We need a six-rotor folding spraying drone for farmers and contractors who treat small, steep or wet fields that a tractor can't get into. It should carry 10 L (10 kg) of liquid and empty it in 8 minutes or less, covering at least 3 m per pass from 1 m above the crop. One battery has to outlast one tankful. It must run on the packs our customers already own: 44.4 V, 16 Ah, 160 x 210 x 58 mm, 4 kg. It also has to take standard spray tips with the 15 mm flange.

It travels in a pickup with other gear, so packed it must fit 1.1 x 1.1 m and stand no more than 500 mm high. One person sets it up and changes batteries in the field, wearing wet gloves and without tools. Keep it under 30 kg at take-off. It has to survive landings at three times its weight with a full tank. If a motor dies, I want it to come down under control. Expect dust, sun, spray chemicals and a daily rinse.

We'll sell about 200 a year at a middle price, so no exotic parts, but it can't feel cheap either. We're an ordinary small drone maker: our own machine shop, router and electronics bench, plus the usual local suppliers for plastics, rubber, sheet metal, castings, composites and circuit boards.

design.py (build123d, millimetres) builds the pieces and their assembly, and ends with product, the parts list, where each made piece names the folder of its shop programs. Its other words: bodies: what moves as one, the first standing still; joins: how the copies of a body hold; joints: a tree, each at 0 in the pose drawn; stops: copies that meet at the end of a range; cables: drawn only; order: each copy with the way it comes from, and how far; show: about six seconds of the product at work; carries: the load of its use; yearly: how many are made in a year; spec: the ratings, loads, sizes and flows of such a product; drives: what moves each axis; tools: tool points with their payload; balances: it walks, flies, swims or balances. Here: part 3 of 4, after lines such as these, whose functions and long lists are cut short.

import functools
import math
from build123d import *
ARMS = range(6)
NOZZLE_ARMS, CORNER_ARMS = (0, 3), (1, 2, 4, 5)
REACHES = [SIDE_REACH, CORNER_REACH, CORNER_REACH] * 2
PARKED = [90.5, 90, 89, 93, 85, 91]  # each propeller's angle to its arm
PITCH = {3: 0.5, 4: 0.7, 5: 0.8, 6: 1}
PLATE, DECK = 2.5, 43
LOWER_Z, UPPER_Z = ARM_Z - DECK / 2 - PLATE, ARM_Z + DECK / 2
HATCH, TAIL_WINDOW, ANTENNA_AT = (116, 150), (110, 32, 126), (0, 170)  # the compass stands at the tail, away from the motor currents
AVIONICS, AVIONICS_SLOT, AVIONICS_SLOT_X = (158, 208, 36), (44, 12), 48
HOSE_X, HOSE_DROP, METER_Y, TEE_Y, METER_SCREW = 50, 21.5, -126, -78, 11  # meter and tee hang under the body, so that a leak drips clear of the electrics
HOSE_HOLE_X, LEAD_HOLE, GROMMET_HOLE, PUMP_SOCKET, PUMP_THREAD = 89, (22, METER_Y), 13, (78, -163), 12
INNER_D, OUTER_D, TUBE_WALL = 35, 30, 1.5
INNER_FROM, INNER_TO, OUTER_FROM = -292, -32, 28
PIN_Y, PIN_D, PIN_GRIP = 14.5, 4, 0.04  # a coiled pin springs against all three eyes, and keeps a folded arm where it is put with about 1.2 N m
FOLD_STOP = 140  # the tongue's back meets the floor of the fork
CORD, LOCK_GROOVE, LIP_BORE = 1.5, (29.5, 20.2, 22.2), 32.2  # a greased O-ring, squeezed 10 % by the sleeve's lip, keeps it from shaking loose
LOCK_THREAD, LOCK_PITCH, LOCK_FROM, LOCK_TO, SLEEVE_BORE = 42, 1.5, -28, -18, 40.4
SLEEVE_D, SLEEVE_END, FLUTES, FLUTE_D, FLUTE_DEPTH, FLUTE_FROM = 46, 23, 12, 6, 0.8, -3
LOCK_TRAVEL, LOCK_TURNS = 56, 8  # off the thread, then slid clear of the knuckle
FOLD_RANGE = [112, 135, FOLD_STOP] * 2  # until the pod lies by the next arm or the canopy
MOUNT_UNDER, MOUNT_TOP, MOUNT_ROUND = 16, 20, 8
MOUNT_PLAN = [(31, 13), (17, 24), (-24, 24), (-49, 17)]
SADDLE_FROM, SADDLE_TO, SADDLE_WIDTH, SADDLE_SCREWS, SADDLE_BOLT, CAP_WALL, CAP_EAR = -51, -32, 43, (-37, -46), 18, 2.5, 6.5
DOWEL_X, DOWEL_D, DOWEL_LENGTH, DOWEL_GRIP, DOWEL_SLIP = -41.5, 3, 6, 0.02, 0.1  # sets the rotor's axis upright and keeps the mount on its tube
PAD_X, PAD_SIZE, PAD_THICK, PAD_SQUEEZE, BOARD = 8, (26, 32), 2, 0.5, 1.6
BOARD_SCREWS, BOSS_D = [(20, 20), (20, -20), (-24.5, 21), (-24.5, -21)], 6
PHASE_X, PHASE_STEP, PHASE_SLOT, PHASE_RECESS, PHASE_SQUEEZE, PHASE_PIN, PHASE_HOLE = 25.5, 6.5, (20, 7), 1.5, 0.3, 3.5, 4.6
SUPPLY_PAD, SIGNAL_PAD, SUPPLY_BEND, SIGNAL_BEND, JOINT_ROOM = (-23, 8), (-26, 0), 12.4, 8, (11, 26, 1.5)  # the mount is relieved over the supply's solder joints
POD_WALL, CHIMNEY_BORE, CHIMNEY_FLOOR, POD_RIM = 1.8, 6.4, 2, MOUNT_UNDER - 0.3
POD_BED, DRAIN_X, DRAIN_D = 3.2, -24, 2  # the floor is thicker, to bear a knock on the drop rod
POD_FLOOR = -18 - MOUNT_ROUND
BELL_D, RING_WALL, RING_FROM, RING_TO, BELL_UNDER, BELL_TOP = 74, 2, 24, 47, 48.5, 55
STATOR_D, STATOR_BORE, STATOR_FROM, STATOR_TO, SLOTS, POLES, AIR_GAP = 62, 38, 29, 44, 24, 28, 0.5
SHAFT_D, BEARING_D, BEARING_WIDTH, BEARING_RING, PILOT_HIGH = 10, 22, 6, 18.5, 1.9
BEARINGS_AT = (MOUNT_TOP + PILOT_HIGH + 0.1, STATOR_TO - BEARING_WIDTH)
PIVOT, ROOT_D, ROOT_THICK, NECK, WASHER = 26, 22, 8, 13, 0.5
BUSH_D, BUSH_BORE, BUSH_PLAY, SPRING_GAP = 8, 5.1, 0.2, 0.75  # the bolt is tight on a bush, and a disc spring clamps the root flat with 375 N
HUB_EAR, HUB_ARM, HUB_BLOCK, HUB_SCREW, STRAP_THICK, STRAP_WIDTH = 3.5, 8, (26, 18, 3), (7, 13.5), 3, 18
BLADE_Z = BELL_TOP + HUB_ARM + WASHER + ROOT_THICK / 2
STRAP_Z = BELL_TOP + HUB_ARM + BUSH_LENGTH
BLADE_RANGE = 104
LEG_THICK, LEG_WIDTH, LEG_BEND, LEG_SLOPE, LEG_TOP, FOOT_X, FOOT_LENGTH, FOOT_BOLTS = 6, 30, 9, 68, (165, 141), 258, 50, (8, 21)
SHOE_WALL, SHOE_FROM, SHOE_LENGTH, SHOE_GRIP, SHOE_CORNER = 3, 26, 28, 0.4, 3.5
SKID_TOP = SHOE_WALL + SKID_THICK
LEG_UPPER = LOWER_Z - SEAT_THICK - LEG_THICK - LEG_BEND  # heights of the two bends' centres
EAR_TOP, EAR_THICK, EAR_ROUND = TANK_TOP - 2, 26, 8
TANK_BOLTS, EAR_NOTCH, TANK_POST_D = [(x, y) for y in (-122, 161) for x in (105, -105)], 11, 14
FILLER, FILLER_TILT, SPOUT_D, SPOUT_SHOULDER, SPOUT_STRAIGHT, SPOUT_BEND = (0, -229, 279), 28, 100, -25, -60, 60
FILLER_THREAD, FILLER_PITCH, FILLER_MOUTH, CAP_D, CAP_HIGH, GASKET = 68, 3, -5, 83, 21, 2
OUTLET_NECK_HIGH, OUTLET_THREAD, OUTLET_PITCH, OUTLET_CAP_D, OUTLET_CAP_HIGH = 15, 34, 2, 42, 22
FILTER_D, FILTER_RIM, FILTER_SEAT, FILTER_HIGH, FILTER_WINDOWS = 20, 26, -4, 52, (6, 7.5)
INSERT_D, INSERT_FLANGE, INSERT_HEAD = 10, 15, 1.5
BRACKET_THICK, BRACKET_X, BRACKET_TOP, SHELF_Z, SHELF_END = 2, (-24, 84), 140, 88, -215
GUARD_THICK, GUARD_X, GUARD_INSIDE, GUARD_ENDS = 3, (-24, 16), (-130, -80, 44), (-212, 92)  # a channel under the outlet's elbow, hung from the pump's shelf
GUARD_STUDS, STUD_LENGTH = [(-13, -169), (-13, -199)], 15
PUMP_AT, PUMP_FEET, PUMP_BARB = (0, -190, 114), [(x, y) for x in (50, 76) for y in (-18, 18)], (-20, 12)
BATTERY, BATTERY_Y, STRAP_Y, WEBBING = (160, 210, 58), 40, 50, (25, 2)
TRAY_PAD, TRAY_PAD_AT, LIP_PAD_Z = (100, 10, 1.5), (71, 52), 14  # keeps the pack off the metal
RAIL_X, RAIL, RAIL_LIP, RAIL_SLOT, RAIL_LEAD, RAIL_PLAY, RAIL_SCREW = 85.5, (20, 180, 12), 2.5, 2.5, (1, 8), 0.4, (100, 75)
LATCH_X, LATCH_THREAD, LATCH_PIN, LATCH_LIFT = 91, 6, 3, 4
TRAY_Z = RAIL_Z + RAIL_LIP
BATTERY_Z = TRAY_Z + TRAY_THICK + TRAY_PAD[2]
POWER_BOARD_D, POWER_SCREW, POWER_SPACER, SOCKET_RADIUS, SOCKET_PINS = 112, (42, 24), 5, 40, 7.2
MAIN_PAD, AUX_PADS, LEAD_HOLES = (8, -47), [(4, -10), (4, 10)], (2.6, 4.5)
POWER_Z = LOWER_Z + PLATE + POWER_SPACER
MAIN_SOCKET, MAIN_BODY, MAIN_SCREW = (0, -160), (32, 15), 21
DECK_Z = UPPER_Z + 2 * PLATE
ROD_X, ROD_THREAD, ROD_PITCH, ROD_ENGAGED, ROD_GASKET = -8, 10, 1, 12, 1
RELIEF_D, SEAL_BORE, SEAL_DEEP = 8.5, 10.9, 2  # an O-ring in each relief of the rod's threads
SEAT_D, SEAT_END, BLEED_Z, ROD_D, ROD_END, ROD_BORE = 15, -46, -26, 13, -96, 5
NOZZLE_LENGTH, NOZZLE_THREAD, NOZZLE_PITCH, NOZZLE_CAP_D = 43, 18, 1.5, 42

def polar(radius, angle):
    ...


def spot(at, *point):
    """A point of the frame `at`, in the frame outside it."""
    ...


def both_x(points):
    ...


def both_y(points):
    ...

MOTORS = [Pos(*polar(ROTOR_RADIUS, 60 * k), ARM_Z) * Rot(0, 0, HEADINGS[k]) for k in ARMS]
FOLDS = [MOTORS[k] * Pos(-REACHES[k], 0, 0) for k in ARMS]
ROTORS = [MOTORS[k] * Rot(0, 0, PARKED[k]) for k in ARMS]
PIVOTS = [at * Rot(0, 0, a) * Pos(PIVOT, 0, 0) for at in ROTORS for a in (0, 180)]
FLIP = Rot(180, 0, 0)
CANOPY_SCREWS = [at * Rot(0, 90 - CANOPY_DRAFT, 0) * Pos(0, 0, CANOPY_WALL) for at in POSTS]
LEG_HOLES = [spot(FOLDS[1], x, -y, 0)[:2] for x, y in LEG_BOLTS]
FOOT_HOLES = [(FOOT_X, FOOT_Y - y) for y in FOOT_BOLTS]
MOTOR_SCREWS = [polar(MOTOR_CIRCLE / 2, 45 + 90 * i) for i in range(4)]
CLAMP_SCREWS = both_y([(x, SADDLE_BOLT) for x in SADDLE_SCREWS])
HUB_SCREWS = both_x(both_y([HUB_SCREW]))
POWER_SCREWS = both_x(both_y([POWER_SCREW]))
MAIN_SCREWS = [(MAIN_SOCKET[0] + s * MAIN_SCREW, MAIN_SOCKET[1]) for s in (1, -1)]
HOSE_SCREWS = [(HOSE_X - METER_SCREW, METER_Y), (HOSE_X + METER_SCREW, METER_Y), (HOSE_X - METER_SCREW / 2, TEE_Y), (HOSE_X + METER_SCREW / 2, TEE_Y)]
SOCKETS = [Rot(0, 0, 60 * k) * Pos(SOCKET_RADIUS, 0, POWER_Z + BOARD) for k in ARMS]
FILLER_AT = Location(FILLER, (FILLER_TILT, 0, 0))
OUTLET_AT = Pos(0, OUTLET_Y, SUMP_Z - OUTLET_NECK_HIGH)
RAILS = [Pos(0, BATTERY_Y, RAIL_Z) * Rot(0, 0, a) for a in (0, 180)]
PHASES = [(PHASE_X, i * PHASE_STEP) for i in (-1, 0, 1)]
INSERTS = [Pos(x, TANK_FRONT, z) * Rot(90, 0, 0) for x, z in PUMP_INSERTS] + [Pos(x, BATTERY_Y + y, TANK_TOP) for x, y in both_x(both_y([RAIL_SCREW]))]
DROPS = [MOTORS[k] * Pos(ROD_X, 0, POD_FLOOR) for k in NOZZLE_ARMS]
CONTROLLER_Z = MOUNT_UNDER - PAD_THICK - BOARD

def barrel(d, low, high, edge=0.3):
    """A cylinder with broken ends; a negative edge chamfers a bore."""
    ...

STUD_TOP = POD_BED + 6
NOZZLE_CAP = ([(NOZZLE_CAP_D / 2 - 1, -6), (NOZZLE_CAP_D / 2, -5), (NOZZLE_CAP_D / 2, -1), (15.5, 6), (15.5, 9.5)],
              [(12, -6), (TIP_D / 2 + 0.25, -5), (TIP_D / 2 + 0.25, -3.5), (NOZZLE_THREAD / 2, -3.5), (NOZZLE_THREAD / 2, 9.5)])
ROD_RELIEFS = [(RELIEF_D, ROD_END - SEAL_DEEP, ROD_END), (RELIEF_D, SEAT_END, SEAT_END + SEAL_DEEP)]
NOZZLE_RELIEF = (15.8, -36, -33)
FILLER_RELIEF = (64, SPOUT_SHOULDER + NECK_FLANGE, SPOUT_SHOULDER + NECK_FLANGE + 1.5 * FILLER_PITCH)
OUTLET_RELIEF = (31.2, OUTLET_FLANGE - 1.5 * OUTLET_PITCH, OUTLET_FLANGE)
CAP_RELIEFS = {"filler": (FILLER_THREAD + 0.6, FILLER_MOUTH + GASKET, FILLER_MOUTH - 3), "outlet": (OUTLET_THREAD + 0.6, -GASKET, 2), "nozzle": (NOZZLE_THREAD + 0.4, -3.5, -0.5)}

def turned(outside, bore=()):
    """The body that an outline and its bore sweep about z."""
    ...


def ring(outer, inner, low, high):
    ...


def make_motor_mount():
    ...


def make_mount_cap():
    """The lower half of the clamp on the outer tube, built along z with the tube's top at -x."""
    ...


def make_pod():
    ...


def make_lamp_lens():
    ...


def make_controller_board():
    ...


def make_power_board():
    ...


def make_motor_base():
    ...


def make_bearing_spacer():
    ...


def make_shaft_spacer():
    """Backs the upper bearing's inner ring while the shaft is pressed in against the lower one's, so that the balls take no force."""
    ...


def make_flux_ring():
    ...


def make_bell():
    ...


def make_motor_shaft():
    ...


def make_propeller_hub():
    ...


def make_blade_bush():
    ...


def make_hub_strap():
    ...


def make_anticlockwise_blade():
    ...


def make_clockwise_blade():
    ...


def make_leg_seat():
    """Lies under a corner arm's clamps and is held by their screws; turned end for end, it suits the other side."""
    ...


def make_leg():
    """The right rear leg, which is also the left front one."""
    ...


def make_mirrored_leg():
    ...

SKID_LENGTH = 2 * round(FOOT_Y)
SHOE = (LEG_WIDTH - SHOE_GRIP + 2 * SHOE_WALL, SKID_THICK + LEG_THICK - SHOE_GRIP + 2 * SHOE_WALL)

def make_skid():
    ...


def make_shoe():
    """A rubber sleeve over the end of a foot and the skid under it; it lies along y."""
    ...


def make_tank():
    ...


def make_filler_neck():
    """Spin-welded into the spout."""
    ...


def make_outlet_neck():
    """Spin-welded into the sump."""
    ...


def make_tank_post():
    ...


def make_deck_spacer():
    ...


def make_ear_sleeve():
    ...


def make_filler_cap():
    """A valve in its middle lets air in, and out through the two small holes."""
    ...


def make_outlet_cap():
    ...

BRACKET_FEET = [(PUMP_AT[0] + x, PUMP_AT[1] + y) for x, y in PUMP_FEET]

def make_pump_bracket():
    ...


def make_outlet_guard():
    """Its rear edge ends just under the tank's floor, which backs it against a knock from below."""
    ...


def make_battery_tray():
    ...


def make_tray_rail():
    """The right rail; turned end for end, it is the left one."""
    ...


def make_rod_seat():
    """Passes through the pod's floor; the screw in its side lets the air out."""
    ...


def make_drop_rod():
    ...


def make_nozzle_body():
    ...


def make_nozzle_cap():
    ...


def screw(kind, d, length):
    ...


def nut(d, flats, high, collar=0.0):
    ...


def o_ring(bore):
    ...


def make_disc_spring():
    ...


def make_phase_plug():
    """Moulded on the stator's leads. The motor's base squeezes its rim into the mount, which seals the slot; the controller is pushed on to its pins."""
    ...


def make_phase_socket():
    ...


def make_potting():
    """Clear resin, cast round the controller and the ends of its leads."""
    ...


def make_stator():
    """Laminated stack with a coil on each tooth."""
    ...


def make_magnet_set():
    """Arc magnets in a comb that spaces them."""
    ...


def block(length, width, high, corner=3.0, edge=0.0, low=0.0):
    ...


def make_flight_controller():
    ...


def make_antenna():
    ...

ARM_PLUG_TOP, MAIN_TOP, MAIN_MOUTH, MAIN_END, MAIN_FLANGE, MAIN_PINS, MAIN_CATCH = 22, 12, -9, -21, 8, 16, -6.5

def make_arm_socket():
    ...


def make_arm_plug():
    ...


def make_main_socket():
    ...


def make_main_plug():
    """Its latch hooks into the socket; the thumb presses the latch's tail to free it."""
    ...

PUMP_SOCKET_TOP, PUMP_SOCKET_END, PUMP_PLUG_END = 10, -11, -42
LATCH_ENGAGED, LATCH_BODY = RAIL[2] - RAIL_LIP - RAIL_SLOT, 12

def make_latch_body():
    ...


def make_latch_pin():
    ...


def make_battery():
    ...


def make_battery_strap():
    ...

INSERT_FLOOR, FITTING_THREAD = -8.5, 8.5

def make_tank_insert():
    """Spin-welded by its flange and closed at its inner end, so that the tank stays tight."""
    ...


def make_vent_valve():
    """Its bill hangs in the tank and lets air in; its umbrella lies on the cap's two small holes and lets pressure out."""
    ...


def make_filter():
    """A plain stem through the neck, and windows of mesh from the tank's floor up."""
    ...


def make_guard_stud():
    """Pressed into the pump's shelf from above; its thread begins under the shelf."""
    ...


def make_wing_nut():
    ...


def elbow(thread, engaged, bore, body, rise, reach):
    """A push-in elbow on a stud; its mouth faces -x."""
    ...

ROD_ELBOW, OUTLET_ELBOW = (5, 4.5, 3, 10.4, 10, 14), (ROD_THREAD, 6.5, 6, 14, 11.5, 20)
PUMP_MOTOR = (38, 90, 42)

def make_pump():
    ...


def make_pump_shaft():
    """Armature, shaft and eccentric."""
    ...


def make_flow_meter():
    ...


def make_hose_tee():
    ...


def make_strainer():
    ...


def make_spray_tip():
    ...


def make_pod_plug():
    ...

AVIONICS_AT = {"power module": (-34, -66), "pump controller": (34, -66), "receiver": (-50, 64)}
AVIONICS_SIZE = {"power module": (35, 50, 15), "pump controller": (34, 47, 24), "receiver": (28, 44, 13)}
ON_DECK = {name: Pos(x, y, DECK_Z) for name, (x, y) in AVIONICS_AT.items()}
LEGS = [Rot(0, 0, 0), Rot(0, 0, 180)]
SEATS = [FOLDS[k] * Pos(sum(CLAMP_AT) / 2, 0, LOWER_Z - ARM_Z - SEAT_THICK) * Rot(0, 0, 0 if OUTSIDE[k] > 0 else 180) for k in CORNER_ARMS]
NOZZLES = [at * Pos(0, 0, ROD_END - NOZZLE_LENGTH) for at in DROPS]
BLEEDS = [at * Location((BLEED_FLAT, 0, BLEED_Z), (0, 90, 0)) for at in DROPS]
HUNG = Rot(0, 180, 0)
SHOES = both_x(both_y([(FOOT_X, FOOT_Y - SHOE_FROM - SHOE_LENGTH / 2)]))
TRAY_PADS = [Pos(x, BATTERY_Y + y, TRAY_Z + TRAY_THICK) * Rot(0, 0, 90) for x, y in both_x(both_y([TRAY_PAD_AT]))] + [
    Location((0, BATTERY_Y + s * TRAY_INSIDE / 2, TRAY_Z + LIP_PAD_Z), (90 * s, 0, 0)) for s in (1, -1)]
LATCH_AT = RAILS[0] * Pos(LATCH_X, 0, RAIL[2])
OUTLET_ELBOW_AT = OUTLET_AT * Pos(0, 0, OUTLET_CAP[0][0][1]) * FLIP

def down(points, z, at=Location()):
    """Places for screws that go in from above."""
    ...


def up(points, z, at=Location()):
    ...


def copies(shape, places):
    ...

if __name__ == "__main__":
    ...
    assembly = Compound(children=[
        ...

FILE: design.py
        *copies(make_motor_mount(), MOTORS),  # Motor mount
        *copies(turned(barrel(DOWEL_D, 0, DOWEL_LENGTH)), [at * Pos(DOWEL_X, 0, OUTER_D / 2 - TUBE_WALL) for at in MOTORS]),  # Mount dowel
        *copies(make_phase_plug(), MOTORS),  # Phase plug
        *copies(make_mount_cap(), [at * Location((SADDLE_FROM, 0, 0), (0, 90, 0)) for at in MOTORS]),  # Mount cap
        *copies(screw("cap", 3, 25), [p for at in MOTORS for p in down(CLAMP_SCREWS, MOUNT_TOP, at)]),  # Mount screw
        *copies(make_motor_base(), MOTORS),  # Motor base
        *copies(screw("sunk", 4, 10), [p for at in MOTORS for p in up(MOTOR_SCREWS, MOUNT_UNDER, at)]),  # Motor screw
        *copies(make_stator(), MOTORS),  # Stator
        *copies(turned(barrel(BEARING_D, 0, BEARING_WIDTH), [(6.95, 0), (6.95, BEARING_WIDTH)]), [at * Pos(0, 0, z) for at in MOTORS for z in BEARINGS_AT]),  # Bearing outer ring
        *copies(ring(13.8, SHAFT_D, 0, BEARING_WIDTH), [at * Pos(0, 0, z) for at in MOTORS for z in BEARINGS_AT]),  # Bearing inner ring
        *copies(make_bearing_spacer(), [at * Pos(0, 0, BEARINGS_AT[0] + BEARING_WIDTH) for at in MOTORS]),  # Bearing spacer
        *copies(make_shaft_spacer(), [at * Pos(0, 0, BEARINGS_AT[0] + BEARING_WIDTH) for at in MOTORS]),  # Shaft spacer
        *copies(make_motor_shaft(), ROTORS),  # Motor shaft
        *copies(ring(12, 6.4, 0, 1.6), [at * Pos(0, 0, BEARINGS_AT[0]) * FLIP for at in ROTORS]),  # Shaft washer
        *copies(screw("button", 6, 10), [at * Pos(0, 0, BEARINGS_AT[0] - 1.6) * FLIP for at in ROTORS]),  # Shaft screw
        *copies(make_bell(), ROTORS),  # Bell
        *copies(make_flux_ring(), ROTORS),  # Flux ring
        *copies(make_magnet_set(), ROTORS),  # Magnet set
        *copies(make_propeller_hub(), [at * Pos(0, 0, BELL_TOP) for at in ROTORS]),  # Propeller hub
        *copies(screw("cap", 3, 10), [p for at in ROTORS for p in down(HUB_SCREWS, BELL_TOP + HUB_EAR, at)]),  # Hub screw
        *copies(make_blade_bush(), [at * Pos(0, 0, BELL_TOP + HUB_ARM) for at in PIVOTS]),  # Blade bush
        *copies(ring(STRAP_WIDTH, BUSH_D + BUSH_PLAY, 0, WASHER), [at * Pos(0, 0, z) for z in (BELL_TOP + HUB_ARM, BLADE_Z + ROOT_THICK / 2) for at in PIVOTS]),  # Blade washer
        *copies(make_disc_spring(), [at * Pos(0, 0, STRAP_Z - SPRING_GAP) for at in PIVOTS]),  # Disc spring
        *copies(make_anticlockwise_blade(), [at * Pos(0, 0, BLADE_Z) for i, at in enumerate(PIVOTS) if i // 2 % 2 == 0]),  # Anticlockwise blade
        *copies(make_clockwise_blade(), [at * Pos(0, 0, BLADE_Z) for i, at in enumerate(PIVOTS) if i // 2 % 2]),  # Clockwise blade
        *copies(make_hub_strap(), [at * Pos(0, 0, STRAP_Z) for at in ROTORS]),  # Hub strap
        *copies(screw("button", 5, 20), [at * Pos(0, 0, STRAP_Z + STRAP_THICK) for at in PIVOTS]),  # Blade bolt
        *copies(block(*PAD_SIZE, PAD_THICK + PAD_SQUEEZE, 1), [at * Pos(PAD_X, 0, MOUNT_UNDER - PAD_THICK - PAD_SQUEEZE / 2) for at in MOTORS]),  # Thermal pad
        *copies(make_controller_board(), [at * Pos(0, 0, CONTROLLER_Z + BOARD) * FLIP for at in MOTORS]),  # Controller board
        *copies(make_phase_socket(), MOTORS),  # Phase socket
        *copies(make_potting(), MOTORS),  # Potting
        *copies(make_pod(), MOTORS),  # Pod
        *copies(make_lamp_lens(), MOTORS),  # Lamp lens
        *copies(screw("cap", 3, 8), [p for at in MOTORS for p in up(BOARD_SCREWS, CONTROLLER_Z - CHIMNEY_FLOOR, at)]),  # Pod screw
        *copies(make_pod_plug(), [MOTORS[k] * Pos(ROD_X, 0, POD_FLOOR) for k in CORNER_ARMS]),  # Pod plug
        *copies(make_rod_seat(), DROPS),  # Rod seat
        *copies(ring(SEAT_D, ROD_THREAD, -ROD_GASKET - 0.1, 0.1), DROPS),  # Rod gasket
        *copies(nut(ROD_THREAD, 16, 5), [at * Pos(0, 0, POD_BED) for at in DROPS]),  # Rod nut
        *copies(elbow(*ROD_ELBOW), [at * Pos(0, 0, STUD_TOP) for at in DROPS]),  # Rod elbow
        *copies(ring(9, 4.3, 0, 0.8), BLEEDS),  # Bleed washer
        *copies(screw("cap", 4, 5), [at * Pos(0, 0, 0.8) for at in BLEEDS]),  # Bleed screw
        *copies(make_drop_rod(), DROPS),  # Drop rod
        *copies(o_ring(RELIEF_D), [at * Pos(0, 0, (low + high) / 2) for at in DROPS for _, low, high in ROD_RELIEFS]),  # Rod ring
        *copies(make_nozzle_body(), [at * Pos(0, 0, ROD_END) for at in DROPS]),  # Nozzle body
        *copies(make_strainer(), NOZZLES),  # Strainer
        *copies(make_spray_tip(), NOZZLES),  # Spray tip
        *copies(make_nozzle_cap(), NOZZLES),  # Nozzle cap
        *copies(make_leg_seat(), SEATS),  # Leg seat
        *copies(make_leg(), LEGS),  # Leg
        *copies(make_mirrored_leg(), LEGS),  # Mirrored leg
        *copies(screw("button", 5, 12), up(both_x(both_y(LEG_HOLES)), LEG_UPPER + LEG_BEND)),  # Leg screw
        *copies(make_skid(), down(both_x([(FOOT_X, 0)]), SHOE_WALL)),  # Skid
        *copies(make_shoe(), down(SHOES, SHOE[1] / 2)),  # Shoe
        *copies(screw("sunk", 4, 16), up(both_x(both_y(FOOT_HOLES)), SHOE_WALL)),  # Skid screw
        *copies(nut(4, 7, 3.2, 1.8), down(both_x(both_y(FOOT_HOLES)), SKID_TOP + LEG_THICK)),  # Skid nut
        *copies(make_tank_post(), down(TANK_BOLTS, EAR_TOP)),  # Tank post
        *copies(make_deck_spacer(), down(TANK_BOLTS, LOWER_Z + PLATE)),  # Deck spacer
        *copies(ring(12, 6.4, 0, 1.6), down(TANK_BOLTS, UPPER_Z + PLATE)),  # Post washer
        *copies(screw("button", 6, 60), down(TANK_BOLTS, UPPER_Z + PLATE + 1.6)),  # Post screw
        Location() * make_tank(),  # Tank-1
        FILLER_AT * make_filler_neck(),  # Filler neck-1
        OUTLET_AT * make_outlet_neck(),  # Outlet neck-1
        *copies(make_ear_sleeve(), down(TANK_BOLTS, EAR_TOP - EAR_THICK)),  # Ear sleeve
        *copies(ring(18, 6.4, 0, 1.6), up(TANK_BOLTS, EAR_TOP - EAR_THICK)),  # Tank washer
        *copies(screw("cap", 6, 45), up(TANK_BOLTS, EAR_TOP - EAR_THICK - 1.6)),  # Tank bolt
        *copies(make_tank_insert(), INSERTS),  # Tank insert
        FILLER_AT * make_filler_cap(),  # Filler cap-1
        FILLER_AT * ring(FILLER_THREAD + 1, FILLER_THREAD - 12, FILLER_MOUTH - 0.9, FILLER_MOUTH + GASKET),  # Filler gasket-1
        FILLER_AT * make_vent_valve(),  # Vent valve-1
        OUTLET_AT * make_outlet_cap(),  # Outlet cap-1
        OUTLET_AT * ring(OUTLET_THREAD, FILTER_D + 2, -GASKET, 0.3),  # Outlet gasket-1
        OUTLET_AT * Pos(0, 0, FILTER_SEAT) * make_filter(),  # Filter-1
        OUTLET_ELBOW_AT * elbow(*OUTLET_ELBOW),  # Outlet elbow-1
        Location() * make_pump_bracket(),  # Pump bracket-1
        *copies(make_guard_stud(), down(GUARD_STUDS, SHELF_Z)),  # Guard stud
        Location() * make_outlet_guard(),  # Outlet guard-1
        *copies(make_wing_nut(), up(GUARD_STUDS, SHELF_Z - BRACKET_THICK - GUARD_THICK)),  # Wing nut
        *copies(screw("button", 4, 10), [at * Pos(0, 0, INSERT_HEAD + BRACKET_THICK) for at in INSERTS[:4]]),  # Insert screw
        Pos(PUMP_AT) * make_pump(),  # Pump-1
        Pos(PUMP_AT) * make_pump_shaft(),  # Pump shaft-1
        *copies(screw("button", 3, 8), up(BRACKET_FEET, SHELF_Z - BRACKET_THICK)),  # Pump screw
        Pos(HOSE_X, METER_Y, LOWER_Z) * HUNG * make_flow_meter(),  # Flow meter-1
        Pos(HOSE_X, TEE_Y, LOWER_Z) * HUNG * make_hose_tee(),  # Hose tee-1
        *copies(screw("button", 3, 10), down(HOSE_SCREWS, LOWER_Z + PLATE) + up(MAIN_SCREWS, LOWER_Z)),  # Fitting screw
        *copies(make_tray_rail(), RAILS),  # Tray rail
        *copies(screw("button", 4, 20), [at * Pos(0, 0, INSERT_HEAD + RAIL[2]) for at in INSERTS[4:]]),  # Rail screw
        LATCH_AT * make_latch_body(),  # Latch body-1
        LATCH_AT * make_latch_pin(),  # Latch pin-1
        Pos(0, BATTERY_Y, TRAY_Z) * make_battery_tray(),  # Battery tray-1
        *copies(block(*TRAY_PAD, 1), TRAY_PADS),  # Tray pad
        Pos(0, BATTERY_Y, BATTERY_Z) * make_battery(),  # Battery-1
        *copies(make_battery_strap(), down([(0, BATTERY_Y + y) for y in (STRAP_Y, -STRAP_Y)], BATTERY_Z)),  # Battery strap
        Pos(*MAIN_SOCKET, LOWER_Z + PLATE) * make_main_socket(),  # Main socket-1
        Pos(*MAIN_SOCKET, LOWER_Z + PLATE) * make_main_plug(),  # Main plug-1
        Pos(0, 0, POWER_Z) * make_power_board(),  # Power board-1
        *copies(ring(7, 3.2, 0, POWER_SPACER), down(POWER_SCREWS, LOWER_Z + PLATE)),  # Board spacer
        *copies(screw("button", 3, 14), up(POWER_SCREWS, LOWER_Z)),  # Board screw
        *copies(nut(3, 5.5, 2.4, 1.6), down(POWER_SCREWS, POWER_Z + BOARD)),  # Board nut
        *copies(make_arm_socket(), [at * Rot(0, 0, 90) for at in SOCKETS]),  # Arm socket
        *copies(make_arm_plug(), [at * Rot(0, 0, 90) for at in SOCKETS]),  # Arm plug
        Pos(0, 0, DECK_Z) * make_flight_controller(),  # Flight controller-1

        ON_DECK["power module"] * block(*AVIONICS_SIZE["power module"], edge=1.5),  # Power module-1
        ON_DECK["pump controller"] * block(*AVIONICS_SIZE["pump controller"], edge=1.5),  # Pump controller-1
        ON_DECK["receiver"] * block(*AVIONICS_SIZE["receiver"], edge=1.5),  # Receiver-1
        Pos(*ANTENNA_AT, UPPER_Z + PLATE) * make_antenna(),  # Antenna-1
    ])


def named(piece, count, first=1):
    return [f"{piece}-{i}" for i in range(first, first + count)]


def of(piece, k, each=1):
    """The copies of a piece on arm k."""
    return named(piece, each, k * each + 1)


def one(piece, k):
    return f"{piece}-{k + 1}"


def outer_tube(k):
    return one("Side tube", NOZZLE_ARMS.index(k)) if k in NOZZLE_ARMS else one("Corner tube", CORNER_ARMS.index(k))


def blade_copy(i):
    return one("Clockwise blade" if i // 2 % 2 else "Anticlockwise blade", i // 4 * 2 + i % 2)


def way(at, *direction):
    return [round(a - b, 6) for a, b in zip(spot(at, *direction), spot(at, 0, 0, 0))]


def made(name, material, finish, **more):
    return {name: {"folder": name.lower().replace(" ", "_"), "material": material, "finish": finish, **more}}


def bought(name, what, material, finish, grams, **more):
    return {name: {"bought": what, "material": material, "finish": finish, "grams": grams, **more}}


def thread(male, d, pitch, start, end):
    start, end = ([0, 0, p] if isinstance(p, (int, float)) else list(p) for p in (start, end))
    return {"male": male, "d": d, "pitch": pitch, "from": start, "to": end}


ALLOY, HARD_ALLOY, BLACK, BRIGHT = "aluminium 6061-T6", "aluminium 7075-T6", "#1b1c1f anodised aluminium", "aluminium"
LAMINATE, CARBON = "phenolic laminate", "#1c1d20 plastic"
NATURAL = "#eef1f5 plastic"
NYLON = "PA6-GF30"
ROD_TOP, ROD_FOOT = SEAT_END + ROD_ENGAGED, ROD_END - ROD_ENGAGED
MOTOR_NAME = "frameless outrunner motor 6215, wound stator and 28 rotor magnets, 170 rpm/V, 44.4 V 1700 W"
PUMP_NAME = "diaphragm pump 12 V 45 W, 3.5 L/min, with built-in 4 bar bypass safety valve, unions for 8 mm hose and its motor"
LATCH_NAME = "spring index plunger M6 with a 3 mm pin and a knob, 4 mm stroke"
pieces = {
    **made("Lower plate", LAMINATE, CARBON), **made("Upper plate", LAMINATE, CARBON), **made("Avionics plate", LAMINATE, CARBON),
    **made("Battery tray", "aluminium 5052-H32", BLACK), **made("Tray rail", "acetal (POM)", "black plastic"),
    **made("Standoff", ALLOY, "#b0201c anodised aluminium"), **made("Canopy post", ALLOY, BLACK), **made("Lower clamp", ALLOY, BLACK), **made("Upper clamp", ALLOY, BLACK),
    **made("Canopy", "ASA", "#f6501a plastic"), **made("Arm collar", "rubber EPDM", "black rubber"),
    **made("Inner tube", ALLOY, BLACK), **made("Side tube", LAMINATE, CARBON), **made("Corner tube", LAMINATE, CARBON),
    **made("Inner hinge", HARD_ALLOY, BLACK, threads=[thread(True, LOCK_THREAD, LOCK_PITCH, LOCK_TO, LOCK_FROM)]), **made("Outer hinge", HARD_ALLOY, BLACK),
    **made("Lock sleeve", ALLOY, BLACK, threads=[thread(False, LOCK_THREAD, LOCK_PITCH, LOCK_FROM, LOCK_TO + 1)]),
    **made("Motor mount", ALLOY, BLACK), **made("Mount cap", ALLOY, BLACK), **made("Pod", NYLON, "#c8201c plastic"), **made("Lamp lens", "PC", "clear"),
    **made("Motor base", ALLOY, BLACK), **made("Bearing spacer", ALLOY, BRIGHT), **made("Shaft spacer", ALLOY, BRIGHT), **made("Motor shaft", "stainless steel 303", "stainless steel"),
    **made("Bell", ALLOY, "#3a4048 anodised aluminium"), **made("Flux ring", "mild steel S235", "nickel"),
    **made("Propeller hub", ALLOY, "#70767e anodised aluminium"), **made("Hub strap", ALLOY, "#70767e anodised aluminium"),
    **made("Blade bush", "stainless steel 303", "stainless steel"), **made("Anticlockwise blade", NYLON, "#2a2c2d plastic"), **made("Clockwise blade", NYLON, "#2a2c2d plastic"),
    **made("Controller board", "FR4", "green plastic"), **made("Power board", "FR4", "green plastic"),
    **made("Rod seat", ALLOY, "#70767e anodised aluminium", threads=[thread(True, ROD_THREAD, ROD_PITCH, STUD_TOP, 1), thread(False, ROD_THREAD, ROD_PITCH, SEAT_END + SEAL_DEEP, ROD_TOP + 2)]),
    **made("Drop rod", ALLOY, "#3a4048 anodised aluminium", threads=[thread(True, ROD_THREAD, ROD_PITCH, ROD_TOP, SEAT_END + SEAL_DEEP), thread(True, ROD_THREAD, ROD_PITCH, ROD_FOOT, ROD_END - SEAL_DEEP)]),
    **made("Nozzle body", ALLOY, BRIGHT, threads=[thread(False, ROD_THREAD, ROD_PITCH, -SEAL_DEEP, -ROD_ENGAGED - 2), thread(True, NOZZLE_THREAD, NOZZLE_PITCH, -NOZZLE_LENGTH, NOZZLE_RELIEF[1])]),
    **made("Nozzle cap", ALLOY, BRIGHT, threads=[thread(False, NOZZLE_THREAD, NOZZLE_PITCH, NOZZLE_CAP[1][-1][1], CAP_RELIEFS["nozzle"][2])]),
    **made("Leg seat", ALLOY, BLACK), **made("Leg", "aluminium 5052-H32", BRIGHT), **made("Mirrored leg", "aluminium 5052-H32", BRIGHT), **made("Skid", ALLOY, BLACK),
    **made("Shoe", "rubber EPDM", "#9aa6b8 rubber"),
    **made("Tank post", ALLOY, BRIGHT), **made("Deck spacer", ALLOY, BRIGHT), **made("Ear sleeve", ALLOY, BRIGHT), **made("Pump bracket", "aluminium 5052-H32", BLACK),
    **made("Outlet guard", "aluminium 5052-H32", BLACK),
    **made("Tank", "HDPE", NATURAL), **made("Filler neck", "HDPE", NATURAL, threads=[thread(True, FILLER_THREAD, FILLER_PITCH, FILLER_MOUTH, FILLER_RELIEF[2])]),
    **made("Outlet neck", "HDPE", NATURAL, threads=[thread(True, OUTLET_THREAD, OUTLET_PITCH, 0, OUTLET_RELIEF[1])]),
    **made("Filler cap", "HDPE", "#e6e4ec plastic", threads=[thread(False, FILLER_THREAD, FILLER_PITCH, -CAP_HIGH, CAP_RELIEFS["filler"][2])]),
    **made("Outlet cap", "acetal (POM)", "black plastic", threads=[thread(False, OUTLET_THREAD, OUTLET_PITCH, OUTLET_CAP_HIGH / 2, CAP_RELIEFS["outlet"][2])]),
    **{name: {"bought": size, "finish": "stainless steel"} for name, size in {
        "Lower screw": "ISO7380 M3x8", "Upper screw": "ISO7380 M3x8", "Avionics screw": "ISO7380 M3x10", "Clamp screw": "ISO7380 M4x35", "Clamp foot screw": "ISO7380 M4x10", "Seat screw": "ISO10642 M4x20",
        "Retaining screw": "ISO7380 M4x10", "Canopy screw": "ISO7380 M3x8", "Outer cross screw": "ISO4026 M3x4",
        "Mount screw": "ISO4762 M3x25", "Motor screw": "ISO10642 M4x10", "Bearing outer ring": "BEARING 6900", "Bearing inner ring": "BEARING 6900", "Shaft washer": "ISO7089 M6",
        "Shaft screw": "ISO7380 M6x10", "Hub screw": "ISO4762 M3x10", "Blade bolt": "ISO7380 M5x20", "Pod screw": "ISO4762 M3x8", "Rod nut": "ISO4035 M10x1", "Bleed screw": "ISO4762 M4x5",
        "Leg screw": "ISO7380 M5x12", "Skid screw": "ISO10642 M4x16", "Skid nut": "ISO10511 M4", "Post washer": "ISO7089 M6", "Post screw": "ISO7380 M6x60", "Tank bolt": "ISO4762 M6x45",
        "Insert screw": "ISO7380 M4x10", "Pump screw": "ISO7380 M3x8", "Fitting screw": "ISO7380 M3x10", "Board screw": "ISO7380 M3x14", "Board nut": "ISO10511 M3",
        "Mount dowel": "ISO2338 3x6", "Rail screw": "ISO7380 M4x20", "Socket nut": "ISO4035 M12x1"}.items()},
    "Inner cross screw": {"bought": "ISO7380 M4x6", "finish": "blackened steel"},
    "Bleed washer": {"bought": "NYLON M4", "finish": "white plastic"},
    "Lock ring": {"bought": f"ORING {LOCK_GROOVE[0]}x{CORD}", "material": "rubber NBR", "finish": "black rubber"},
    "Rod ring": {"bought": f"ORING {RELIEF_D}x{CORD}", "material": "rubber FKM", "finish": "black rubber"},
    **bought("Hinge pin", "coiled spring pin 4 x 16, ISO 8750, greased", "stainless steel 420", "stainless steel", 1),
    **bought("Vent valve", "two-way duckbill and umbrella vent valve for a 4 hole in a 3 wall, opens outward at 10 mbar", "rubber FKM", "white rubber", 0.4),
    **bought("Stator", MOTOR_NAME, "copper", "copper", 170),
    **bought("Magnet set", MOTOR_NAME, "mild steel S235", "nickel", 65),
    **bought("Blade washer", "thrust washer 8.2 x 18 x 0.5, faced with PTFE", "stainless steel 304", "stainless steel", 0.7),
    **bought("Disc spring", "disc spring 16 x 8.2 x 0.6, DIN 2093 B, free height 1.05, 410 N at 0.71", "stainless spring steel 301", "stainless steel", 0.7),
    **bought("Thermal pad", "silicone thermal pad 26 x 32 x 2.5", "silicone", "grey rubber", 5),
    **bought("Potting", "clear two-part polyurethane potting resin, 14 mL", "TPU", "clear", 15),
    **bought("Phase plug", "sealed three-pole motor plug, 3.5 mm pins in a rubber body, 40 A, 70 A peak", "rubber EPDM", "black rubber", 3.5),
    **bought("Phase socket", "three-pole board connector for 3.5 mm pins, 40 A, 70 A peak", "PA6", "black plastic", 2.5),
    **bought("Pump socket", "sealed M12 panel connector, two poles, 12 A", "PA6", "black plastic", 8,
             threads=[thread(True, PUMP_THREAD, 1, PUMP_SOCKET_TOP, 0), thread(False, PUMP_THREAD, 1, PUMP_SOCKET_END, -3)]),
    **bought("Pump plug", "sealed M12 cable connector, two poles, 12 A", "PA6", "black plastic", 10, threads=[thread(True, PUMP_THREAD, 1, -4, PUMP_SOCKET_END)]),
    **bought("Latch body", LATCH_NAME, "stainless steel 303", "stainless steel", 5, threads=[thread(True, LATCH_THREAD, PITCH[LATCH_THREAD], -LATCH_ENGAGED, 0)]),
    **bought("Latch pin", LATCH_NAME, "stainless steel 303", "black plastic", 3),
    **bought("Pod plug", "blind grommet for a 10.3 hole in a 3.2 wall", "rubber EPDM", "black rubber", 0.5),
    **bought("Grommet", "grommet, 8 bore, for a 13 hole in 2.5 plate", "rubber EPDM", "black rubber", 0.8),
    **bought("Rod gasket", "flat gasket 10 x 15 x 1.2", "rubber EPDM", "black rubber", 0.2),
    **bought("Rod elbow", "push-in elbow M5 for 6 mm hose, with seal", "acetal (POM)", "black plastic", 5, threads=[thread(True, 5, PITCH[5], 0, -ROD_ELBOW[1])]),
    **bought("Outlet elbow", "push-in elbow M10x1 for 8 mm hose, with seal", "acetal (POM)", "#dfe3e0 plastic", 10, threads=[thread(True, ROD_THREAD, ROD_PITCH, 0, -OUTLET_ELBOW[1])]),
    **bought("Strainer", "nozzle strainer, 50 mesh, with anti-drip check valve 0.7 bar and seal", "PP", "blue plastic", 3),
    **bought("Spray tip", "flat-fan spray tip 110-02, 0.76 L/min at 2.8 bar", "acetal (POM)", "yellow plastic", 1),
    **bought("Tank washer", "large washer 6.4 x 18 x 1.6, ISO 7093", "stainless steel 304", "stainless steel", 2.8),
    **bought("Tank insert", "blind spin-weld boss with a brass M4 thread moulded in", "HDPE", NATURAL, 2.5, threads=[thread(False, 4, PITCH[4], INSERT_HEAD, INSERT_FLOOR)]),
    **bought("Filler gasket", "flat gasket 56 x 69 x 2.9 of closed-cell EPDM foam", "foam", "black rubber", 1),
    **bought("Outlet gasket", "flat gasket 22 x 34 x 2.3", "rubber EPDM", "black rubber", 1.2),
    **bought("Filter", "thimble filter 20 x 52 with rim, 40 mesh", "PP", "white plastic", 3),
    **bought("Guard stud", "press-in stud M5 x 15 for 2 mm sheet", "stainless steel 304", "stainless steel", 2.7, threads=[thread(True, 5, PITCH[5], -STUD_LENGTH, -BRACKET_THICK)]),
    **bought("Wing nut", "wing nut M5 with a nylon locking ring", "stainless steel 304", "stainless steel", 8, threads=[thread(False, 5, PITCH[5], 0, 8)]),
    **bought("Pump", PUMP_NAME, "PA6-GF30", "black plastic", 290,
             threads=[thread(False, 3, PITCH[3], (x, y, SHELF_Z - PUMP_AT[2]), (x, y, SHELF_Z - PUMP_AT[2] + 7.5)) for x, y in PUMP_FEET]),
    **bought("Pump shaft", PUMP_NAME, "steel C45", "steel", 90),
    **bought("Flow meter", "turbine flow sensor 5 V, 0.3 to 6 L/min, with push-in ports for 8 mm hose", "acetal (POM)", "black plastic", 30,
             threads=[thread(False, 3, PITCH[3], (x, 0, 0), (x, 0, FITTING_THREAD)) for x in (METER_SCREW, -METER_SCREW)]),
    **bought("Hose tee", "push-in reducing tee 8 to 6 mm with foot", "acetal (POM)", "black plastic", 10,
             threads=[thread(False, 3, PITCH[3], (x, 0, 0), (x, 0, FITTING_THREAD)) for x in (METER_SCREW / 2, -METER_SCREW / 2)]),
    **bought("Battery", "lithium polymer battery 12S 44.4 V 16 Ah 15C, with protection board and thermistor", "PVC", "#8a9096 plastic", 4000),
    **bought("Tray pad", "self-adhesive non-slip silicone strip 100 x 10 x 1.5", "silicone", "black rubber", 1.7),
    **bought("Battery strap", "non-slip hook-and-loop strap 25 x 600 with a buckle", "fabric", "black fabric", 16, flexible=True),
    **bought("Main socket", "panel connector with two 8 mm contacts, 150 A, 300 A peak", "PA6", "black plastic", 26,
             threads=[thread(False, 3, PITCH[3], (x, 0, 0), (x, 0, MAIN_FLANGE)) for x in (MAIN_SCREW, -MAIN_SCREW)]),
    **bought("Main plug", "anti-spark cable connector with a latch and two 8 mm contacts, 150 A, 300 A peak", "PA6", "black plastic", 22),
    **bought("Board spacer", "spacer 3.2 x 7 x 5", "PA6", "white plastic", 0.2),
    **bought("Arm socket", "XT60 board connector, 30 A, 60 A peak", "PA6", "yellow plastic", 3.5), **bought("Arm plug", "XT60 cable connector, 30 A, 60 A peak", "PA6", "yellow plastic", 3.5),
    **bought("Flight controller", "agricultural flight controller 5 V 2.5 W, with inertial unit and barometer", ALLOY, BLACK, 87),
    **bought("Power module", "power module, 11 to 60 V in, 5 V 3 A out, with voltage sensing", ALLOY, BLACK, 41),
    **bought("Pump controller", "pump controller, 15 to 60 V in, 12 V 6 A out", ALLOY, BLACK, 72),
    **bought("Receiver", "radio receiver 2.4 GHz 5 V 1 W", "ABS", "dark grey plastic", 17),
    **bought("Antenna", "satellite antenna with compass on a foot, 5 V 0.5 W", "ABS", "black plastic", 45),
}

NOZZLE_PIECES = ["Nozzle body", "Strainer", "Spray tip", "Nozzle cap"]
DROP_PIECES = {**dict.fromkeys(["Rod seat", "Rod gasket", "Rod nut", "Rod elbow", "Bleed washer", "Bleed screw", "Drop rod"] + NOZZLE_PIECES, 1), "Rod ring": 2}
ARM_PIECES = {"Outer hinge": 1, "Lock ring": 1, "Outer cross screw": 1, "Motor mount": 1, "Mount cap": 1, "Mount screw": 4, "Motor base": 1, "Motor screw": 4, "Stator": 1, "Bearing outer ring": 2,
              "Bearing spacer": 1, "Thermal pad": 1, "Controller board": 1, "Pod": 1, "Lamp lens": 1, "Pod screw": 4, "Mount dowel": 1, "Phase plug": 1, "Phase socket": 1, "Potting": 1}
ROTOR_PIECES = {"Bearing inner ring": 2, "Motor shaft": 1, "Shaft washer": 1, "Shaft screw": 1, "Bell": 1, "Flux ring": 1, "Magnet set": 1, "Propeller hub": 1, "Hub screw": 4,
                "Hub strap": 1, "Blade bush": 2, "Blade bolt": 2, "Blade washer": 2, "Disc spring": 2, "Shaft spacer": 1}
LOCKED = [("Shaft screw", 1, "Motor shaft"), ("Hub screw", 4, "Bell"), ("Blade bolt", 2, "Propeller hub")]
UP, DOWN = [0, 0, 1], [0, 0, -1]
bodies, joins, joints, stops, drives = {"frame": ["Lower plate-1"]}, [], [], [], []


def blade_joint(i):
    return f"blade {i // 2 + 1}{'ab'[i % 2]}"


def stowed(k):
    """Sleeve off and blades laid back along the arm."""
    return {f"lock {k + 1}.slide": LOCK_TRAVEL, blade_joint(2 * k): 180 - PARKED[k], blade_joint(2 * k + 1): -PARKED[k]}


for k in ARMS:
    n, arm, rotor = k + 1, f"arm {k + 1}", f"rotor {k + 1}"
    loose = REACHES[k] + MOUNT_PLAN[-1][0] - MOUNT_ROUND - SLEEVE_END
    below = [c for p, each in DROP_PIECES.items() for c in of(p, NOZZLE_ARMS.index(k), each)] if k in NOZZLE_ARMS else [one("Pod plug", CORNER_ARMS.index(k))]
    bodies[arm] = [outer_tube(k)] + [c for p, each in ARM_PIECES.items() for c in of(p, k, each)] + below
    bodies[f"sleeve {n}"] = of("Lock sleeve", k)
    bodies[rotor] = [c for p, each in ROTOR_PIECES.items() for c in of(p, k, each)] + of("Blade washer", k + 6, 2)
    joints += [
        {"name": f"fold {n}", "type": "hinge", "on": "frame", "moves": arm, "at": spot(FOLDS[k], 0, PIN_Y, 0), "axis": UP, "range": [0, FOLD_RANGE[k]], "after": stowed(k),
         "holds_by": [one("Hinge pin", k), one("Outer hinge", k)]},
        {"name": f"lock {n}", "type": "turn-slide", "on": arm, "moves": f"sleeve {n}", "at": spot(FOLDS[k], 0, 0, 0), "axis": way(FOLDS[k], 1, 0, 0),
         "range": {"slide": [0, loose]}},  # a union nut: it runs on the fixed half's thread for its first turns, and only then turns and slides freely
        {"name": rotor, "type": "hinge", "on": arm, "moves": rotor, "at": spot(MOTORS[k], 0, 0, STATOR_FROM), "axis": DOWN if k % 2 else UP}]
    stops += [{"joint": f"fold {n}", "at": at, "between": [one("Outer hinge", k), one("Inner hinge", k)]} for at in (0, FOLD_STOP) if at <= FOLD_RANGE[k]]
    stops += [{"joint": f"lock {n}.slide", "at": at, "between": [one("Lock sleeve", k), one(piece, k)]} for at, piece in ((0, "Outer hinge"), (loose, "Motor mount"))]
    drives.append({"joint": rotor, "by": [one("Stator", k), one("Magnet set", k)], "rated": 1.5, "peak": 3, "speed": 4500 * 6})
    for i in (2 * k, 2 * k + 1):
        bodies[blade_joint(i)] = [blade_copy(i)]
        joints.append({"name": blade_joint(i), "type": "hinge", "on": rotor, "moves": blade_joint(i), "at": spot(PIVOTS[i], 0, 0, BLADE_Z), "axis": UP,
                       "range": [-BLADE_RANGE, BLADE_RANGE], "holds_by": [one("Blade washer", i + 12), blade_copy(i)]})
        stops += [{"joint": blade_joint(i), "at": a, "between": [blade_copy(i), one("Propeller hub", k)]} for a in (-BLADE_RANGE, BLADE_RANGE)]
    joins += [[one(a, k), one(b, k), how] for a, b, how in (
        ("Arm collar", "Inner tube", "press"), ("Inner hinge", "Inner tube", "glue"), ("Hinge pin", "Inner hinge", "press"), ("Stator", "Motor base", "glue"),
        ("Motor shaft", "Bell", "press"), ("Flux ring", "Bell", "glue"), ("Magnet set", "Flux ring", "glue"), ("Lamp lens", "Pod", "glue"),
        ("Mount dowel", "Motor mount", "press"), ("Phase socket", "Controller board", "solder"), ("Potting", "Controller board", "glue"))]
    joins += [[one("Outer hinge", k), outer_tube(k), "glue"], [one("Motor mount", k), outer_tube(k), "clamp"], [one("Mount cap", k), outer_tube(k), "clamp"],
              [one("Arm socket", k), "Power board-1", "solder"]]
    joins += [[c, one(seat, k), "glue"] for piece, each, seat in LOCKED for c in of(piece, k, each)]
    joins += [[c, one("Motor base", k), "glue"] for c in of("Bearing outer ring", k, 2)] + [[c, one("Motor shaft", k), "press"] for c in of("Bearing inner ring", k, 2)]
AVIONICS_COPIES = ["Flight controller-1", "Power module-1", "Pump controller-1", "Receiver-1"]
joins += [[one("Pod plug", i), one("Pod", k), "snap"] for i, k in enumerate(CORNER_ARMS)]
joins += [[c, "Avionics plate-1", "glue"] for c in AVIONICS_COPIES] + [["Antenna-1", "Upper plate-1", "glue"]]  # double-sided foam tape, which can be peeled off
joins += [[c, other, "tie"] for c in named("Battery strap", 2) for other in ("Battery-1", "Battery tray-1")]  # closed by hook and loop, and opened to change the battery
joins += [[c, "Tank-1", "weld"] for c in ["Filler neck-1", "Outlet neck-1"] + named("Tank insert", 8)]
joins += [[c, "Lower plate-1", "snap"] for c in named("Grommet", 3)] + [["Vent valve-1", "Filler cap-1", "snap"], ["Filler gasket-1", "Filler cap-1", "press"]]
joins += [[shoe, leg, "glue"] for shoe, leg in zip(named("Shoe", 4), ("Leg-1", "Mirrored leg-1", "Mirrored leg-2", "Leg-2"))]  # contact adhesive
joins += [["Main plug-1", "Main socket-1", "snap"]] + [[c, "Battery tray-1", "glue"] for c in named("Tray pad", 6)]
joins += [[c, "Pump bracket-1", "press"] for c in named("Guard stud", 2)]
joins += [[one("Arm plug", k), one("Arm socket", k), "press"] for k in ARMS]  # held by their sprung contacts, and pulled out by hand
bodies["pump shaft"], bodies["filler cap"], bodies["latch pin"] = ["Pump shaft-1"], ["Filler cap-1", "Filler gasket-1", "Vent valve-1"], ["Latch pin-1"]
joints += [{"name": "pump", "type": "hinge", "on": "frame", "moves": "pump shaft", "at": PUMP_AT, "axis": [1, 0, 0]},
           {"name": "filler", "type": "screw", "on": "frame", "moves": "filler cap", "at": FILLER, "axis": way(FILLER_AT, 0, 0, 1), "pitch": FILLER_PITCH,
            "range": [0, 360 * 6], "comes_out": True},
           {"name": "tray latch", "type": "slide", "on": "frame", "moves": "latch pin", "at": spot(LATCH_AT, 0, 0, 0), "axis": UP, "range": [0, LATCH_LIFT]}]
stops += [{"joint": "tray latch", "at": at, "between": ["Latch pin-1", "Latch body-1"]} for at in (0, LATCH_LIFT)]
drives.append({"joint": "pump", "by": ["Pump-1", "Pump shaft-1"], "rated": 0.1, "peak": 0.25, "speed": 3000 * 6})


def put(names, direction=None, travel=40):
    names = [names] if isinstance(names, str) else list(names)
    return {"put": names, "from": direction, "travel": travel} if direction else {"put": names}


def group(name, steps, direction, travel):
    """Built aside, then put in as one."""
    return [{"group": name, "steps": steps}, put("@" + name, direction, travel)]


def pod_steps(k):
    steps = [put(one("Pod", k)), put(one("Lamp lens", k), DOWN, 20)]
    if k in CORNER_ARMS:
        return steps + [put(one("Pod plug", CORNER_ARMS.index(k)), DOWN, 10)]
    i = NOZZLE_ARMS.index(k)
    lower, upper = of("Rod ring", i, 2)
    steps += [put(one(p, i), side, 50) for p, side in (("Rod gasket", DOWN), ("Rod seat", DOWN), ("Rod nut", UP), ("Rod elbow", UP))]
    steps += group(f"rod {k + 1}", [put(one("Drop rod", i)), put(lower, DOWN, 20), put(upper, UP, 20)], DOWN, 20)
    return steps + [put(one(p, i), DOWN, 50) for p in NOZZLE_PIECES] + [put(one(p, i), way(MOTORS[k], 1, 0, 0), 15) for p in ("Bleed washer", "Bleed screw")]


FRONT, REAR = [0, -1, 0], [0, 1, 0]
# The leads and hoses are drawn through each arm before its controller and pod go on; they have no step of their own
order = [put("Lower plate-1"), put(named("Grommet", 3), UP, 10), put(named("Standoff", 12) + named("Canopy post", 6), UP), put(named("Lower screw", 18), DOWN),
         put(["Flow meter-1", "Hose tee-1"], DOWN), put(named("Fitting screw", 4), UP), put("Main socket-1", UP), put(named("Fitting screw", 2, 5), DOWN),
         put("Pump socket-1", DOWN), put("Socket nut-1", UP), put(named("Board spacer", 4), UP),
         *group("power board", [put("Power board-1"), put(named("Arm socket", 6), UP)], UP, 60), put(named("Board screw", 4), DOWN), put(named("Board nut", 4), UP),
         put(named("Lower clamp", 12), UP), put(named("Clamp foot screw", 8), DOWN), put(named("Leg seat", 4), DOWN), put(named("Seat screw", 16), DOWN)]
for k in ARMS:
    out = way(FOLDS[k], 1, 0, 0)
    order += group(f"inner arm {k + 1}", [put(one("Inner tube", k)), put(one("Arm collar", k), way(FOLDS[k], -1, 0, 0), 100), put(one("Inner hinge", k), out),
                                          put(one("Inner cross screw", k), UP)], UP, 60)
order += [put(named("Upper clamp", 12), UP), put(named("Deck spacer", 4), UP), put("Upper plate-1", UP), put(named("Upper screw", 12), UP),
          put(named("Clamp screw", 24), UP, 50), put(named("Retaining screw", 6), UP),
          put(named("Tank post", 4), DOWN), put(named("Post washer", 4), UP), put(named("Post screw", 4), UP, 70),
          put(named("Leg", 2) + named("Mirrored leg", 2), DOWN), put(named("Leg screw", 8), DOWN), put(named("Shoe", 2), FRONT), put(named("Shoe", 2, 3), REAR),
          put(named("Skid", 2), REAR, SKID_LENGTH + 30), put(named("Skid screw", 8), DOWN), put(named("Skid nut", 8), UP, 12)]
for k in ARMS:
    out, (low, high) = way(FOLDS[k], 1, 0, 0), zip(of("Bearing outer ring", k, 2), of("Bearing inner ring", k, 2))
    # Each motor is finished on the bench: its shaft is pressed in while a mandrel backs the lower bearing's inner ring
    motor = [put(one("Motor base", k)), put(high, DOWN), put([one("Bearing spacer", k), one("Shaft spacer", k)], DOWN), put(low, DOWN), put(one("Stator", k), UP),
             put(f"@bell {k + 1}", UP), put(one("Shaft washer", k), DOWN), put(one("Shaft screw", k), DOWN)]
    order += [put(one("Outer hinge", k), out), put(one("Hinge pin", k), UP), put(one("Lock ring", k), out, 50), put(one("Lock sleeve", k), out, 90),
              put(outer_tube(k), out), put(one("Outer cross screw", k), UP),
              *group(f"mount {k + 1}", [put(one("Motor mount", k)), put(one("Mount dowel", k), UP, 10)], UP, 40),
              put(one("Mount cap", k), DOWN), put(of("Mount screw", k, 4), UP), put(one("Phase plug", k), UP),
              {"group": f"bell {k + 1}", "steps": [put(one("Bell", k)), put(one("Motor shaft", k), UP), put(one("Flux ring", k), DOWN), put(one("Magnet set", k), DOWN)]},
              *group(f"motor {k + 1}", motor, UP, 30), put(of("Motor screw", k, 4), DOWN), put(one("Thermal pad", k), DOWN),
              *group(f"controller {k + 1}", [put(one("Controller board", k)), put(one("Phase socket", k), DOWN, 10), {"put": [one("Potting", k)], "in_place": "poured"}], DOWN, 40),
              *group(f"pod {k + 1}", pod_steps(k), DOWN, 50), put(of("Pod screw", k, 4), DOWN, 50)]
order += [
    put(named("Arm plug", 6), UP),
    {"group": "outlet", "steps": [put("Outlet cap-1"), put("Filter-1", UP), put("Outlet gasket-1", UP, 70), put("Outlet elbow-1", DOWN)]},
    *group("tank", [put("Tank-1"), put("Filler neck-1", way(FILLER_AT, 0, 0, 1), 15), put("Outlet neck-1", DOWN),
                    put(named("Tank insert", 4), FRONT, 15), put(named("Tank insert", 4, 5), UP), *group("pump bracket", [put("Pump bracket-1"), put(named("Guard stud", 2), UP, 20)], FRONT, 70), put(named("Insert screw", 4), FRONT),
                    put(["Pump-1", "Pump shaft-1"], FRONT, 80), put(named("Pump screw", 4), DOWN), put(named("Tray rail", 2), UP), put(named("Rail screw", 4), UP),
                    put(["Latch body-1", "Latch pin-1"], UP), put("@outlet", DOWN, 60),
                    put("Outlet guard-1", DOWN, 60), put(named("Wing nut", 2), DOWN, 30)], DOWN, 120),
    put(named("Ear sleeve", 4), DOWN, 30), put(named("Tank washer", 4), DOWN, 10), put(named("Tank bolt", 4), DOWN, 50), put("Pump plug-1", DOWN, 15),
    *group("filler cap", [put("Filler cap-1"), put("Filler gasket-1", way(FILLER_AT, 0, 0, -1)), put("Vent valve-1", way(FILLER_AT, 0, 0, 1))], way(FILLER_AT, 0, 0, 1), 20),
    put("Avionics plate-1", UP), put(named("Avionics screw", 6), UP), put(AVIONICS_COPIES + ["Antenna-1"], UP), put("Canopy-1", UP, 130),
    *[put(one("Canopy screw", i), way(at, 0, 0, 1), 15) for i, at in enumerate(CANOPY_SCREWS)],
    {"group": "pack", "steps": [put("Battery tray-1"), put(named("Tray pad", 6), UP), put("Battery-1", UP, 60), {"put": named("Battery strap", 2), "in_place": "tied"}]},
    {**put("@pack", REAR, 300), "aside": {"Latch pin-1": [0, 0, LATCH_LIFT]}}, {"put": ["Main plug-1"], "path": [[0, 0, -15], [-80, 0, 0], [0, -140, 0]]},
    put(named("Propeller hub", 6), UP), put(named("Hub screw", 24), UP), put(named("Blade bush", 12), UP), put(named("Blade washer", 12), UP),
    put([blade_copy(i) for i in range(12)], UP), put(named("Blade washer", 12, 13), UP), put(named("Disc spring", 12), UP), put(named("Hub strap", 6), UP), put(named("Blade bolt", 12), UP)]

# Supply rails and circuits
#   44.4 V, 75 A in hover and 220 A for seconds: battery with its protection, 8 AWG pair, main plug (the only hard cut-off), 8 AWG pair, power board.
#   44.4 V, 37 A at most on each arm: 60 A fuse, XT60 plug, 12 AWG pair in the tube, controller board; a sealed plug and three 12 AWG phase leads to the stator.
#     Each controller limits the phase current to 54 A, pulse by pulse, from its shunt. That is 3 N m, which the propeller takes at 4500 rpm and 37 A; a thermistor lowers the limit when hot.
#     Its supply and throttle leads are potted in, and are unplugged in the body; the motor comes off the controller by the phase plug.
#   12 V, 6 A: pump controller, fed from the power board through a 5 A fuse; a red and a black lead to the pump, with a plug under the body.
#   5 V, 3 A: power module, fed from the power board through a 3 A fuse, to the flight controller, which supplies receiver, antenna and flow meter.
#   Signals: a two-core throttle lead from the flight controller to each controller board, and one to the pump controller.
#   The motors have neither brake nor encoder; they stop when the pilot disarms or throws the transmitter's stop switch, or when their throttle signal is lost.
# Liquid: filter, outlet elbow, pump, flow meter, tee, then a 6 mm hose without a joint through the body and each side arm to its drop rod.
RED, DARK, GREY, HOSE = "red rubber", "black rubber", "grey rubber", "#e4ebea plastic"
EAST, WEST, NORTH, SOUTH = (1, 0, 0), (-1, 0, 0), (0, 1, 0), (0, -1, 0)
SLACK_FROM, SLACK_TO, SLACK_TURNS, SLACK_RAMP, SLACK_RADIUS, SLACK_POINTS = -276, -60, 2, 0.2, 12, 20  # 54 of slack, where folding takes 41 at most
LEAD_LANE, SIGNAL_LANE, HOSE_LANE = (2.2, 1.5), (0, 5), (-3.6, -3.8)  # in the arm; each lies three of its diameters or more from the fold's pin
cables = []


def via(point, heading, at=Location(), body="frame"):
    return [body, spot(at, *point), way(at, *heading)]


def cable(d, finish, *through):
    cables.append({"d": d, "finish": finish, "through": list(through)})


def along_arm(k, y, z):
    """Through both tubes and the fold. In the inner tube all are twisted loosely round each other, which is the slack for folding."""
    arm, at = f"arm {k + 1}", FOLDS[k]

    def wound(s):
        spread = math.sin(math.pi / 2 * min(s, 1 - s, SLACK_RAMP) / SLACK_RAMP) ** 2
        radius = math.hypot(y, z) * (1 - spread) + SLACK_RADIUS * spread
        return Vector(SLACK_FROM + (SLACK_TO - SLACK_FROM) * s, *polar(radius, math.degrees(math.atan2(z, y)) + 360 * SLACK_TURNS * s * s * (3 - 2 * s)))

    turns = [via(wound(s), (wound(s + 0.001) - wound(s - 0.001)).normalized(), at) for s in (i / SLACK_POINTS for i in range(SLACK_POINTS + 1))]
    return [via((INNER_FROM + 2, y, z), EAST, at), *turns, via((-20, y, z), EAST, at), via((20, y, z), EAST, at, arm), via((80, y, z), EAST, at, arm)]


PLUG_Z, BOARD_TOP, FC_Z = POWER_Z + BOARD + ARM_PLUG_TOP, POWER_Z + BOARD, DECK_Z + 9
for k in ARMS:
    arm, at, side = f"arm {k + 1}", MOTORS[k], 1 if k in (0, 1, 5) else -1
    for s, colour in ((1, RED), (-1, DARK)):
        cable(4, colour, via((0, s * SOCKET_PINS / 2, ARM_PLUG_TOP), UP, SOCKETS[k]), via((12.2, s * SOCKET_PINS / 2, ARM_PLUG_TOP + 12.2), EAST, SOCKETS[k]), *along_arm(k, s * LEAD_LANE[0], LEAD_LANE[1]),
              via((SUPPLY_PAD[0] - SUPPLY_BEND, s * SUPPLY_PAD[1], CONTROLLER_Z - SUPPLY_BEND), EAST, at, arm), via((SUPPLY_PAD[0], s * SUPPLY_PAD[1], CONTROLLER_Z), UP, at, arm))
    y = (9, 16, 16, 9, -10, -10)[k]
    cable(2.4, GREY, via((side * 23.5, y, FC_Z), (side, 0, 0)), via((side * 39, y, FC_Z), (side, 0, 0)), via((side * AVIONICS_SLOT_X, y, FC_Z - 9), DOWN),
          via((side * AVIONICS_SLOT_X, y, UPPER_Z), DOWN), via((INNER_FROM - 24, 0, 8), EAST, FOLDS[k]), *along_arm(k, *SIGNAL_LANE),
          via((SIGNAL_PAD[0] - SIGNAL_BEND, 0, CONTROLLER_Z - SIGNAL_BEND), EAST, at, arm), via((*SIGNAL_PAD, CONTROLLER_Z), UP, at, arm))
    for phase, colour in zip(PHASES, (RED, "yellow rubber", DARK)):
        cable(4, colour, via((*phase, MOUNT_TOP - PHASE_SQUEEZE), UP, at, arm), via((*phase, STATOR_FROM - 3), UP, at, arm))
for s, colour in ((1, RED), (-1, DARK)):
    (x, y), z = MAIN_SOCKET, LOWER_Z + PLATE
    cable(6.5, colour, via((s * 12, BATTERY_Y - BATTERY[1] / 2, z + MAIN_END - 22), SOUTH), via((x + s * MAIN_PINS / 2, y + 22, z + MAIN_END - 22), SOUTH), via((x + s * MAIN_PINS / 2, y, z + MAIN_END), UP))
    cable(6.5, colour, via((x + s * MAIN_PINS / 2, y, z + MAIN_TOP), UP), via((s * MAIN_PAD[0], y + 21, z + MAIN_TOP + 21), NORTH),
          via((s * MAIN_PAD[0], MAIN_PAD[1] - 24, z + MAIN_TOP + 21), NORTH), via((s * MAIN_PAD[0], MAIN_PAD[1], BOARD_TOP), DOWN))
    for (px, py), unit in zip(AUX_PADS, ("power module", "pump controller")):
        (ux, uy), length = AVIONICS_AT[unit], AVIONICS_SIZE[unit][1]
        slot = math.copysign(AVIONICS_SLOT_X, ux) + 2 * s
        cable(2, colour, via((s * px, py, BOARD_TOP), UP), via((slot / 2, -16, PLUG_Z + 6), (ux, 0, 0)), via((slot, -17, UPPER_Z + PLATE), UP),
              via((slot, -27, DECK_Z + 8), SOUTH), via((slot, uy + length / 2, DECK_Z + 8), SOUTH))
    (ux, uy), (hx, hy), end = AVIONICS_AT["pump controller"], PUMP_SOCKET, PUMP_AT[0] + PUMP_MOTOR[1]
    cable(2.5, colour, via((ux + 1.5 * s, uy - AVIONICS_SIZE["pump controller"][1] / 2, DECK_Z + 8), SOUTH), via((hx - 14 + 1.5 * s, hy + 18, DECK_Z + 6), (1, -2, 0)),
          via((hx + 1.5 * s, hy - 2, UPPER_Z - 6), DOWN), via((hx + 1.5 * s, hy, LOWER_Z + PUMP_SOCKET_TOP), DOWN))
    cable(2.5, colour, via((hx + 1.5 * s, hy, LOWER_Z + PUMP_PLUG_END), DOWN), via((hx + 4 + 1.5 * s, hy, 240), DOWN),
          via((end + 20, PUMP_AT[1] + 14 + 1.5 * s, PUMP_AT[2] + 26), DOWN), via((end, PUMP_AT[1] + 3 * s, PUMP_AT[2]), WEST))
